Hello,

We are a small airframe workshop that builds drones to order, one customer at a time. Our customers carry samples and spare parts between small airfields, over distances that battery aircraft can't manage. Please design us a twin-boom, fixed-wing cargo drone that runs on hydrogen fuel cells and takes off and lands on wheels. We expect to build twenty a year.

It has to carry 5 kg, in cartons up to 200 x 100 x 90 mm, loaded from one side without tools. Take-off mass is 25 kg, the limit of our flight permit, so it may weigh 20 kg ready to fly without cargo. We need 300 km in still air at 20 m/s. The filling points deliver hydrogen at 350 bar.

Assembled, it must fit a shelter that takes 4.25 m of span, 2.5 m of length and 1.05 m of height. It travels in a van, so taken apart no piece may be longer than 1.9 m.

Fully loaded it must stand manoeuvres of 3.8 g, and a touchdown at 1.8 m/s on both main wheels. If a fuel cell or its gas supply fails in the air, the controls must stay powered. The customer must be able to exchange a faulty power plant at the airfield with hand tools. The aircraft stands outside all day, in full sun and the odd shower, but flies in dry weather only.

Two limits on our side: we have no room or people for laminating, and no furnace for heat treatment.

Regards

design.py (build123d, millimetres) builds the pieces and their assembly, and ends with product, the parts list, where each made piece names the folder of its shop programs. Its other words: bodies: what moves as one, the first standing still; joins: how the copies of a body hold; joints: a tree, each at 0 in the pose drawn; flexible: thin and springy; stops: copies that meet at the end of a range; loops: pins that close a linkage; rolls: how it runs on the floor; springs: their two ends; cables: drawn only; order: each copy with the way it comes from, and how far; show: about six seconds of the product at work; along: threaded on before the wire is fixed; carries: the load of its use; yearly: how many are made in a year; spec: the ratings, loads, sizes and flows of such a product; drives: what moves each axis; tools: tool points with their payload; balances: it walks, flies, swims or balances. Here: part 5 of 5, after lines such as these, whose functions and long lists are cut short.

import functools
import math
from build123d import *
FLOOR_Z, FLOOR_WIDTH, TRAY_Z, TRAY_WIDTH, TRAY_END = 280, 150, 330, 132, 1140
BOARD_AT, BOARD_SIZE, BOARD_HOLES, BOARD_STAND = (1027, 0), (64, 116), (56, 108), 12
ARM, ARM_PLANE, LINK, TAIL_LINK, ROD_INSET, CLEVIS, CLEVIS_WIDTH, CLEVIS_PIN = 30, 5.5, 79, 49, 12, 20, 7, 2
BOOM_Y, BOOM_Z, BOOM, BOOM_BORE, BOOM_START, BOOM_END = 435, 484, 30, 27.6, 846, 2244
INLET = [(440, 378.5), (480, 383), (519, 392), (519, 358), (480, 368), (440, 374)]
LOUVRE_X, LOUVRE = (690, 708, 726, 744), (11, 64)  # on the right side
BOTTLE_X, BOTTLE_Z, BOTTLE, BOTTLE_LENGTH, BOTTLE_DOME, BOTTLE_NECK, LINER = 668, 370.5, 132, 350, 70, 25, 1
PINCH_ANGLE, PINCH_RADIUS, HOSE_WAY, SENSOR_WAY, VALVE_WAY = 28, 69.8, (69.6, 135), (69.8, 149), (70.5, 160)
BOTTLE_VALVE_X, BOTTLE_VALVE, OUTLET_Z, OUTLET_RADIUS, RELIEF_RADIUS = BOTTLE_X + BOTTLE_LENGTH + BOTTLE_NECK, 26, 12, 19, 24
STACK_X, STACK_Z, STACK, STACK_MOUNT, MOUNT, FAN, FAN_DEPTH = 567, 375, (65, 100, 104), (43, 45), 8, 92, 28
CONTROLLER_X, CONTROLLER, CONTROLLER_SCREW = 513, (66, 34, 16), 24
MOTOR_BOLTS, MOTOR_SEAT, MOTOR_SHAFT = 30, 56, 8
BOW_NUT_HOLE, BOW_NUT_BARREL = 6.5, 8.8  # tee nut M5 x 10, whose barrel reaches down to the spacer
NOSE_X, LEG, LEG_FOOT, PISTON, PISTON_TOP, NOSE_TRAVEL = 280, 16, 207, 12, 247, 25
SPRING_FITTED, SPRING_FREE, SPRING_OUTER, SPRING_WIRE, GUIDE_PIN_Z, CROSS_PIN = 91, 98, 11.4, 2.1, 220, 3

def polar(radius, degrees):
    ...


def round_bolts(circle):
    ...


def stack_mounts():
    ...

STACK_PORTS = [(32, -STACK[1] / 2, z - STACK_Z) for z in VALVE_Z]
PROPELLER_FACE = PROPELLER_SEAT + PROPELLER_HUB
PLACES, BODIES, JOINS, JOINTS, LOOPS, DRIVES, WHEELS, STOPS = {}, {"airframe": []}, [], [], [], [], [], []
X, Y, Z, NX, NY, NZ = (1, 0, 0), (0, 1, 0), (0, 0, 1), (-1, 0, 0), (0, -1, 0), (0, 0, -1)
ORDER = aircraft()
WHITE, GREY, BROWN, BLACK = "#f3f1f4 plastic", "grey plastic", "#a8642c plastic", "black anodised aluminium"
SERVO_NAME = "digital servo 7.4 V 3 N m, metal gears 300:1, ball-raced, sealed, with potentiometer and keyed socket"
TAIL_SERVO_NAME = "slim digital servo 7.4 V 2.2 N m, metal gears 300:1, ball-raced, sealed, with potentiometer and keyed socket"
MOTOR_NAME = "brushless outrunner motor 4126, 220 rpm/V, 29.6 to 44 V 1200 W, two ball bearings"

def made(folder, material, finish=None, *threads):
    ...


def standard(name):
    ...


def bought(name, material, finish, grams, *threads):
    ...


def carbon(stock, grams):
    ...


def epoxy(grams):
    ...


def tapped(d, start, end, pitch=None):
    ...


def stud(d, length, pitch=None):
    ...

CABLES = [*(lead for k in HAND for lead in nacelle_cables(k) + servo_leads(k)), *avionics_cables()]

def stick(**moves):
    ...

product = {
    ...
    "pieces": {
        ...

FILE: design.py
        "Gear plate": made("gear_plate", "plywood"),
        "Avionics tray": made("avionics_tray", "plywood"),
        "Steering shelf": made("steering_shelf", "plywood"),
        "Keel web": made("keel_web", "plywood"),
        "Distribution board": made("distribution_board", "FR4"),
        "Servo converter": bought("step-down converter module, sixteenth brick, 9 to 53 V in, 7.4 V 20 A out", "FR4", "black plastic", 15),
        "Autopilot pad": made("autopilot_pad", "foam", "dark grey foam"),
        "Autopilot": bought("autopilot 5 V 3 W with inertial sensors, barometer and airspeed sensor", "ABS", "dark grey plastic", 70),
        "Telemetry radio": bought("telemetry and control radio 868 MHz 5 V 4 W with antenna", "ABS", "black plastic", 40),
        "Satellite receiver": bought("GNSS receiver with compass 5 V", "ABS", "black plastic", 35),
        "Standoff": bought("hexagon spacer M3 x 12, female both ends", "brass C360", "brass", 2, tapped(3, (0, 0, 0), (0, 0, BOARD_STAND))),
        "Centre upper skin": made("centre_upper_skin", "ASA", WHITE),
        "Centre lower skin": made("centre_lower_skin", "ASA", WHITE),
        "Left upper skin": made("left_upper_skin", "ASA", WHITE),
        "Right upper skin": made("right_upper_skin", "ASA", WHITE),
        "Left lower skin": made("left_lower_skin", "ASA", WHITE),
        "Right lower skin": made("right_lower_skin", "ASA", WHITE),
        "Centre spar": carbon("roll-wrapped square tube 25 x 25 x 1.5, 1422 long", 310),
        "Panel spar": carbon("roll-wrapped square tube 25 x 25 x 1.5, 700 long, drilled", 153),
        "Tip spar": carbon("tube 12 x 10, 544 long", 29),
        "Wing dowel": carbon("rod 8, 30 long", 2.3),
        "Root rib": made("root_rib", "plywood"),
        "Centre rib": made("centre_rib", "plywood"),
        "Boom rib": made("boom_rib", "plywood"),
        "Flap servo rib": made("flap_servo_rib", "plywood"),
        "Panel rib A": made("panel_rib_a", "plywood"),
        "Panel rib B": made("panel_rib_b", "plywood"),
        "Panel rib C": made("panel_rib_c", "aluminium 6061-T6", BLACK),
        "Panel rib D": made("panel_rib_d", "aluminium 6061-T6", BLACK),
        "Panel rib E": made("panel_rib_e", "plywood"),
        "Panel rib F": made("panel_rib_f", "plywood"),
        "Centre rear spar": made("centre_rear_spar", "plywood"),
        "Flap rear spar": made("flap_rear_spar", "plywood"),
        "Panel rear spar": made("panel_rear_spar", "plywood"),
        "Long stiffener": made("long_stiffener", "plywood"),
        "Inboard stiffener": made("inboard_stiffener", "plywood"),
        "Outboard stiffener": made("outboard_stiffener", "plywood"),
        "Panel stiffener A": made("panel_stiffener_a", "plywood"),
        "Panel stiffener B": made("panel_stiffener_b", "plywood"),
        "Panel stiffener C": made("panel_stiffener_c", "plywood"),
        "Panel stiffener D": made("panel_stiffener_d", "plywood"),
        "Panel stiffener E": made("panel_stiffener_e", "plywood"),
        "Inboard nose fillet": epoxy(21),
        "Outboard nose fillet": epoxy(6),
        "Left nose fillet": epoxy(24),
        "Right nose fillet": epoxy(24),
        "Wing beam": made("wing_beam", "beech"),
        "Hanger beam": made("hanger_beam", "beech"),
        "Hard point spacer": made("hard_point_spacer", "aluminium 6061-T6"),
        "Blanking plug": bought("blanking plug for a 13 mm hole", "silicone", "white rubber", 0.5),
        "Wing joiner": made("wing_joiner", "aluminium 7075-T6", BLACK),
        "Left centre end rib": made("left_centre_end_rib", "ASA", WHITE),
        "Right centre end rib": made("right_centre_end_rib", "ASA", WHITE),
        "Left panel root rib": made("left_panel_root_rib", "ASA", WHITE),
        "Right panel root rib": made("right_panel_root_rib", "ASA", WHITE),
        "Left wing tip": made("left_wing_tip", "ASA", WHITE),
        "Right wing tip": made("right_wing_tip", "ASA", WHITE),
        "Wing blister": made("wing_blister", "ASA", WHITE),
        "Pylon": made("pylon", "ASA", WHITE),
        "Boom fairing": made("boom_fairing", "ASA", WHITE),
        "Wing plug": bought("wing root plug, 6 poles, 10 A", "PA6", "green plastic", 2.5),
        "Wing socket": bought("wing root socket, 6 poles, 10 A", "PA6", "green plastic", 2),
        "Socket plate": made("socket_plate", "plywood"),
        "Pylon plug": bought("blind-mate plug, 8 poles, 10 A, floating insert", "PA6", "green plastic", 7),
        "Pylon socket": bought("blind-mate socket, 8 poles, 10 A", "PA6", "green plastic", 5),
        "Pitot tube": bought("pitot-static tube 4 x 96", "aluminium 6061-T6", "aluminium", 4),
        "Hinge lug": made("hinge_lug", "phenolic laminate", BROWN),
        "Inner flap skin A": made("inner_flap_skin_a", "ASA", WHITE),
        "Inner flap skin B": made("inner_flap_skin_b", "ASA", WHITE),
        "Inner flap rib": made("inner_flap_rib", "ASA", WHITE),
        "Inner flap horn": made("inner_flap_horn", "phenolic laminate", BROWN),
        "Flap skin A": made("flap_skin_a", "ASA", WHITE),
        "Flap skin B": made("flap_skin_b", "ASA", WHITE),
        "Flap rib A": made("flap_rib_a", "ASA", WHITE),
        "Flap rib B": made("flap_rib_b", "ASA", WHITE),
        "Flap horn": made("flap_horn", "phenolic laminate", BROWN),
        "Aileron skin A": made("aileron_skin_a", "ASA", WHITE),
        "Aileron skin B": made("aileron_skin_b", "ASA", WHITE),
        "Aileron rib A": made("aileron_rib_a", "ASA", WHITE),
        "Aileron rib B": made("aileron_rib_b", "ASA", WHITE),
        "Aileron rib C": made("aileron_rib_c", "ASA", WHITE),
        "Aileron rib D": made("aileron_rib_d", "ASA", WHITE),
        "Aileron horn": made("aileron_horn", "phenolic laminate", BROWN),
        "Ruddervator skin": made("ruddervator_skin", "ASA", WHITE),
        "Ruddervator rib": made("ruddervator_rib", "ASA", WHITE),
        "Ruddervator horn": made("ruddervator_horn", "phenolic laminate", BROWN),
        "Inner flap hinge rod": carbon("rod 3, 236 long", 2.6),
        "Flap hinge rod": carbon("rod 3, 398 long", 4.4),
        "Aileron hinge rod": carbon("rod 3, 798 long", 8.8),
        "Ruddervator hinge rod": carbon("rod 3, 575 long", 6.3),
        "Servo case": bought(SERVO_NAME, "aluminium 6061-T6", "black plastic", 64),
        "Servo output": bought(SERVO_NAME, "steel C45", "steel", 2, tapped(3, (0, 0, 4.5), (0, 0, -3))),
        "Tail servo case": bought(TAIL_SERVO_NAME, "aluminium 6061-T6", "dark red paint", 38),
        "Tail servo output": bought(TAIL_SERVO_NAME, "steel C45", "steel", 2, tapped(3, (0, 0, 4.5), (0, 0, -3))),
        "Servo arm": bought("servo arm, 25-tooth spline, 30 mm", "PA6-GF30", BROWN, 2),
        "Clevis": bought("clevis M3 for a 2 mm pin", "aluminium 7075-T6", "aluminium", 1.4, tapped(3, (CLEVIS, 0, 0), (CLEVIS - 10, 0, 0))),
        "Clevis pin": bought("headed clevis pin 2 x 7, grooved for a DIN 6799 clip", "stainless steel 303", "steel", 0.25),
        "E-clip 1.5": standard("DIN6799 1.5"),
        "Pushrod": standard("ROD M3x55"),
        "Tail pushrod": standard("ROD M3x25"),
        "Left servo tray": made("left_servo_tray", "ASA", WHITE),
        "Right servo tray": made("right_servo_tray", "ASA", WHITE),
        "Left servo frame": made("left_servo_frame", "ASA", GREY),
        "Right servo frame": made("right_servo_frame", "ASA", GREY),
        "Boom": carbon("tube 30 x 27.6, 1398 long, drilled", 235),
        "Grommet": bought("grommet for an 11 mm hole, 8.5 mm bore", "rubber EPDM", "black rubber", 0.2),
        "Lead plug": bought("latching round plug 8 mm, 3 poles, 4 A", "PA6", "black plastic", 1.5),

        "Lead socket": bought("latching round socket 8 mm, 3 poles, 4 A", "PA6", "black plastic", 1.5),
        "Boom plug": made("boom_plug", "ASA", "black plastic"),
        "Boom saddle": made("boom_saddle", "aluminium 6061-T6", BLACK),
        "Boom cap": made("boom_cap", "aluminium 6061-T6", BLACK),
        "Tail collar": made("tail_collar", "aluminium 6061-T6", BLACK),
        "Tail spar": carbon("tube 8 x 6, 579 long", 20),
        "Tail outer skin": made("tail_outer_skin", "ASA", WHITE),
        "Left tail inner skin": made("left_tail_inner_skin", "ASA", WHITE),
        "Right tail inner skin": made("right_tail_inner_skin", "ASA", WHITE),
        "Tail rib": made("tail_rib", "plywood"),
        "Tail hinge rib": made("tail_hinge_rib", "phenolic laminate", BROWN),
        "Tail root rib": made("tail_root_rib", "ASA", WHITE),
        "Tail apex": made("tail_apex", "ASA", WHITE),
        "Left tail servo rib": made("left_tail_servo_rib", "ASA", GREY),
        "Right tail servo rib": made("right_tail_servo_rib", "ASA", GREY),
        "Left tail servo cover": made("left_tail_servo_cover", "ASA", WHITE),
        "Right tail servo cover": made("right_tail_servo_cover", "ASA", WHITE),
        "Left nacelle shell": made("left_nacelle_shell", "ASA", WHITE),
        "Right nacelle shell": made("right_nacelle_shell", "ASA", WHITE),
        "Left inlet duct": made("left_inlet_duct", "ASA", WHITE),
        "Right inlet duct": made("right_inlet_duct", "ASA", WHITE),
        "Upper cowl strip": made("upper_cowl_strip", "ASA", GREY),
        "Lower cowl strip": made("lower_cowl_strip", "ASA", GREY),
        "Tail former": made("tail_former", "ASA", GREY),
        "Nacelle spine": made("nacelle_spine", "aluminium 7075-T6", BLACK),
        "Nacelle rail": made("nacelle_rail", "aluminium 6061-T6", BLACK),
        "Motor frame": made("motor_frame", "ASA", GREY),
        "Inlet frame": made("inlet_frame", "ASA", GREY),
        "Fan frame": made("fan_frame", "ASA", GREY),
        "Front cradle": made("front_cradle", "ASA", GREY),
        "Rear cradle": made("rear_cradle", "ASA", GREY),
        "Battery shelf": made("battery_shelf", "ASA", GREY),
        "Firewall": made("firewall", "aluminium 6061-T6", BLACK),
        "Stack seal": made("stack_seal", "foam", "dark grey foam"),
        "Lower lead seal": made("lower_lead_seal", "foam", "dark grey foam"),
        "Upper lead seal": made("upper_lead_seal", "foam", "dark grey foam"),
        "Power board": made("power_board", "FR4"),
        "Fuel cell stack": bought("air-cooled PEM fuel cell stack, 45 cells, uncased, 27 to 40 V 500 W with fan, controller, fused charge outlet, temperature and pressure sensors", "aluminium 6061-T6", "dark grey paint", 1400,
                                  *[tapped(3, (0, y, z - STACK_Z), (8, y, z - STACK_Z)) for y, z in stack_mounts()], *[tapped(5, (x, y, z), (x, y + 7, z)) for x, y, z in STACK_PORTS]),
        "Stack mount": bought("anti-vibration mount 10 x 8, M3 stud and M3 nut", "steel C45", "black rubber", 2.5, stud(3, 6), tapped(3, (0, 0, MOUNT), (0, 0, MOUNT - 5))),
        "Supply valve": bought("hydrogen supply solenoid valve 12 V 1 W, normally closed, push-in fitting for 6 mm hose", "stainless steel 316", "steel", 22, stud(5, 5)),
        "Purge valve": bought("hydrogen purge solenoid valve 12 V 1 W, normally closed, push-in fitting for 6 mm hose", "stainless steel 316", "steel", 22, stud(5, 5)),
        "Hose elbow": bought("swivel elbow M5 for 6 mm hose", "stainless steel 316", "steel", 7, stud(5, 5)),
        "Hydrogen sensor": bought("hydrogen leak sensor 5 V, 0 to 4 % by volume", "PA6", "black plastic", 5),
        "Hydrogen bottle": bought("carbon-wrapped hydrogen bottle 3.5 L 350 bar, filled", "carbon fibre", "#26282b plastic", 1730,
                                  tapped(18, (0, 0, BOTTLE_LENGTH + BOTTLE_NECK), (0, 0, BOTTLE_LENGTH), 1.5)),
        "Bottle liner": bought("cushion band 22 x 1.5, medium closed-cell silicone sponge", "foam", "dark grey foam", 6),
        "Bottle valve": bought("hydrogen bottle valve 350 bar with normally closed solenoid 12 V 4 W, hand knob, fill nipple, excess-flow valve, pressure sensor and thermal relief", "aluminium 6061-T6", "aluminium", 210,
                               stud(18, 20, 1.5), tapped(12, (0, 0, BOTTLE_VALVE), (0, 0, BOTTLE_VALVE - 11), 1)),
        "Regulator": bought("hydrogen regulator 350 to 0.7 bar with 1 bar relief valve", "aluminium 6061-T6", "aluminium", 110, stud(12, 10, 1),
                            tapped(5, *[(*polar(radius, HOSE_WAY[1]), OUTLET_Z) for radius in (OUTLET_RADIUS, OUTLET_RADIUS - 7)])),
        "Battery": bought("lithium polymer battery 8S 29.6 V 2.2 Ah with protection, charger and thermistor", "ABS", "#1f4fa8 plastic", 530),
        "Battery strap": {**bought("hook-and-loop strap 20 mm", "fabric", "black fabric", 5), "flexible": True},
        "Motor controller": bought("brushless motor controller 12S 50 V 60 A, sensorless, with current limit", "aluminium 6061-T6", "dark red paint", 80,
                                   *[tapped(3, (x, 0, 0), (x, 0, -5.5)) for x in (-CONTROLLER_SCREW, CONTROLLER_SCREW)]),
        "Loop socket": bought("XT90 socket 90 A", "PA6", "yellow plastic", 7),
        "Master plug": bought("XT90-S anti-spark loop plug 90 A, black", "PA6", "black plastic", 14),
        "Arming plug": bought("XT90-S anti-spark loop plug 90 A, red", "PA6", "red plastic", 14),
        "Motor stator": bought(MOTOR_NAME, "electrical steel M270-35A", "copper", 200, *[tapped(4, (x, y, 0), (x, y, 7)) for x, y in round_bolts(MOTOR_BOLTS)]),
        "Motor rotor": bought(MOTOR_NAME, "steel C45", "black paint", 140, {**stud(8, 0), "from": [0, 0, PROPELLER_FACE + 13], "to": [0, 0, PROPELLER_FACE - 2]}),
        "Spinner back plate": made("spinner_back_plate", "aluminium 6061-T6", BLACK),
        "Spinner": made("spinner", "ASA", WHITE),
        "Left propeller": bought("carbon propeller 19 x 12, right-hand", "carbon fibre", "#55575c plastic", 70),
        "Right propeller": bought("carbon propeller 19 x 12, left-hand", "carbon fibre", "#55575c plastic", 70),
        "Gear bow": made("gear_bow", "aluminium 7075-T6", BLACK),
        "Bow spacer": made("bow_spacer", "aluminium 6061-T6", BLACK),
        "Tyre": bought("foam-filled tyre 105 x 34", "rubber NR", "black rubber", 75),
        "Wheel hub": made("wheel_hub", "aluminium 6061-T6"),
        "Bearing outer ring": standard("BEARING 688"),
        "Bearing inner ring": standard("BEARING 688"),
        "Bearing spacer": made("bearing_spacer", "aluminium 6061-T6"),
        "Wheel collar": made("wheel_collar", "aluminium 6061-T6"),
        "Main axle": made("main_axle", "stainless steel 17-4PH"),
        "Nose axle": made("nose_axle", "stainless steel 303"),
        "Nose leg": made("nose_leg", "aluminium 7075-T6", BLACK),
        "Nose piston": made("nose_piston", "stainless steel 17-4PH"),
        "Stop rod": made("stop_rod", "acetal (POM)", "white plastic"),
        "Nose spring": made("nose_spring", "spring steel"),
        "Fork crown": made("fork_crown", "aluminium 6061-T6", BLACK),
        "Fork arm": made("fork_arm", "aluminium 7075-T6"),
        "Steering block": made("steering_block", "aluminium 6061-T6"),
        "Steering bush": made("steering_bush", "acetal (POM)", "white plastic"),
        "Tiller": made("tiller", "aluminium 6061-T6"),
        "Wing stringer": made("wing_stringer", "plywood"),
        "Bay stiffener": made("bay_stiffener", "plywood"),
        "Guide pin": standard("ISO2338 3x12"),
        "Crown pin": standard("ISO2338 3x18"),
        "Screw M3x5": standard("ISO7380 M3x5"),
        "Spinner screw, nylon patch": standard("ISO7380 M3x6"),
        "Screw M3x8": standard("ISO7380 M3x8"),
        "Screw M3x10": standard("ISO7380 M3x10"),
        "Screw M3x14": standard("ISO4762 M3x14"),
        "Pinch screw": standard("ISO4762 M3x16"),
        "Screw M4x10": standard("ISO7380 M4x10"),
        "Screw M4x12": standard("ISO7380 M4x12"),
        "Axle screw, thread lock": standard("ISO7380 M5x10"),
        "Motor screw, thread lock": standard("ISO4762 M4x10"),
        "Boom screw, thread lock": standard("ISO4762 M4x25"),
        "Bow bolt, thread lock": standard("ISO4762 M5x30"),
        "Wing bolt, thread lock": standard("ISO7380 M6x35"),
        "Countersunk screw M3x8": standard("ISO10642 M3x8"),
        "Countersunk screw M3x10": standard("ISO10642 M3x10"),
        "Countersunk screw M3x14": standard("ISO10642 M3x14"),
        "Tapping screw 2.2x6.5": standard("TAPPING 2.2x6.5"),
        "Tapping screw 2.9x9.5": standard("TAPPING 2.9x9.5"),
        "Insert M3": standard("INSERT M3x4"),
        "Nut M3": standard("ISO4032 M3"),
        "Jam nut M3": standard("ISO4035 M3"),
        "Lock nut M8": standard("ISO7040 M8"),
        "Washer M4": standard("ISO7089 M4"),
        "Washer M6": standard("ISO7089 M6"),
        "Washer M8": standard("ISO7089 M8"),
        "Tee nut M5": bought("pronged tee nut M5 x 10", "steel DC01", "zinc steel", 2.4, tapped(5, (0, 0, 1.2), (0, 0, -BOW_NUT_BARREL))),
        "Tee nut M6": bought("pronged tee nut M6", "steel DC01", "zinc steel", 3.4, tapped(6, (0, 0, 1.2), (0, 0, -5.8))),
    },
    "bodies": BODIES,
    "joins": JOINS,
    "joints": JOINTS,
    "loops": LOOPS,
    "drives": DRIVES,
    "stops": STOPS,
    "springs": [{"copy": "Nose spring-1", "from": ["nose spring", [NOSE_X, 0, PISTON_TOP]], "to": ["nose steering", [NOSE_X, 0, PISTON_TOP + SPRING_FITTED]]}],
    "rolls": {"along": NX, "wheels": WHEELS},
    "tools": [{"on": "Cargo floor-1", "at": [805, 0, FLOOR_Z], "payload_kg": 5}],  # strapped to the floor's slots, under the centre of mass
    "carries": [{"on": ["Cargo floor-1"], "newtons": 50}],
    "balances": True,  # it flies
    "cables": CABLES,
    "order": ORDER,
    "show": [
        {"move": stick(left_aileron_servo=-20, right_aileron_servo=15, left_ruddervator_servo=25, right_ruddervator_servo=-25, nose_steering_servo=30, left_propeller=360, right_propeller=360), "seconds": 1},
        {"move": stick(left_aileron_servo=15, right_aileron_servo=-20, left_ruddervator_servo=-25, right_ruddervator_servo=25, nose_steering_servo=-30, left_propeller=1080, right_propeller=1080), "seconds": 1.2},
        {"move": stick(left_aileron_servo=0, right_aileron_servo=0, left_ruddervator_servo=0, right_ruddervator_servo=0, nose_steering_servo=0, left_flap_servo=25, right_flap_servo=25,
                       left_inner_flap_servo=17, right_inner_flap_servo=17, left_propeller=2160, right_propeller=2160), "seconds": 1.2},
        {"move": stick(roll=900, left_ruddervator_servo=-20, right_ruddervator_servo=-20, left_propeller=6480, right_propeller=6480), "seconds": 2.6, "steady": True},
    ],
    # Mass: 22.9 kg empty, where 20 kg is asked for.
    # Balance: 29 to 30 % of the mean chord, empty and loaded. Thrust: 55 N a side at 1200 W and 5800 rpm.
    # Range: two 3.5 L bottles hold 168 g, which gives 2.9 kWh with the batteries: 350 km at 20 m/s and 600 W, with no reserve.
    # Loads: the cargo at 3.8 g, and the nose wheel's drag as it spins up or meets a bump.
    "spec": {"grams": 22940, "size": [2240, 3822, 920], "volts": 29.6, "watts": 680, "use": "outdoor",
             "loads": [{"on": "Cargo floor-1", "newtons": 186, "way": NZ}, {"on": "Nose axle-1", "newtons": 254, "way": X}],
             "flows": [{"of": "air", "in": [INLET[2][0] - 8, y - 58, STACK_Z], "out": [LOUVRE_X[2], y + 72, STACK_Z]} for y in (-BOOM_Y, BOOM_Y)]},
}
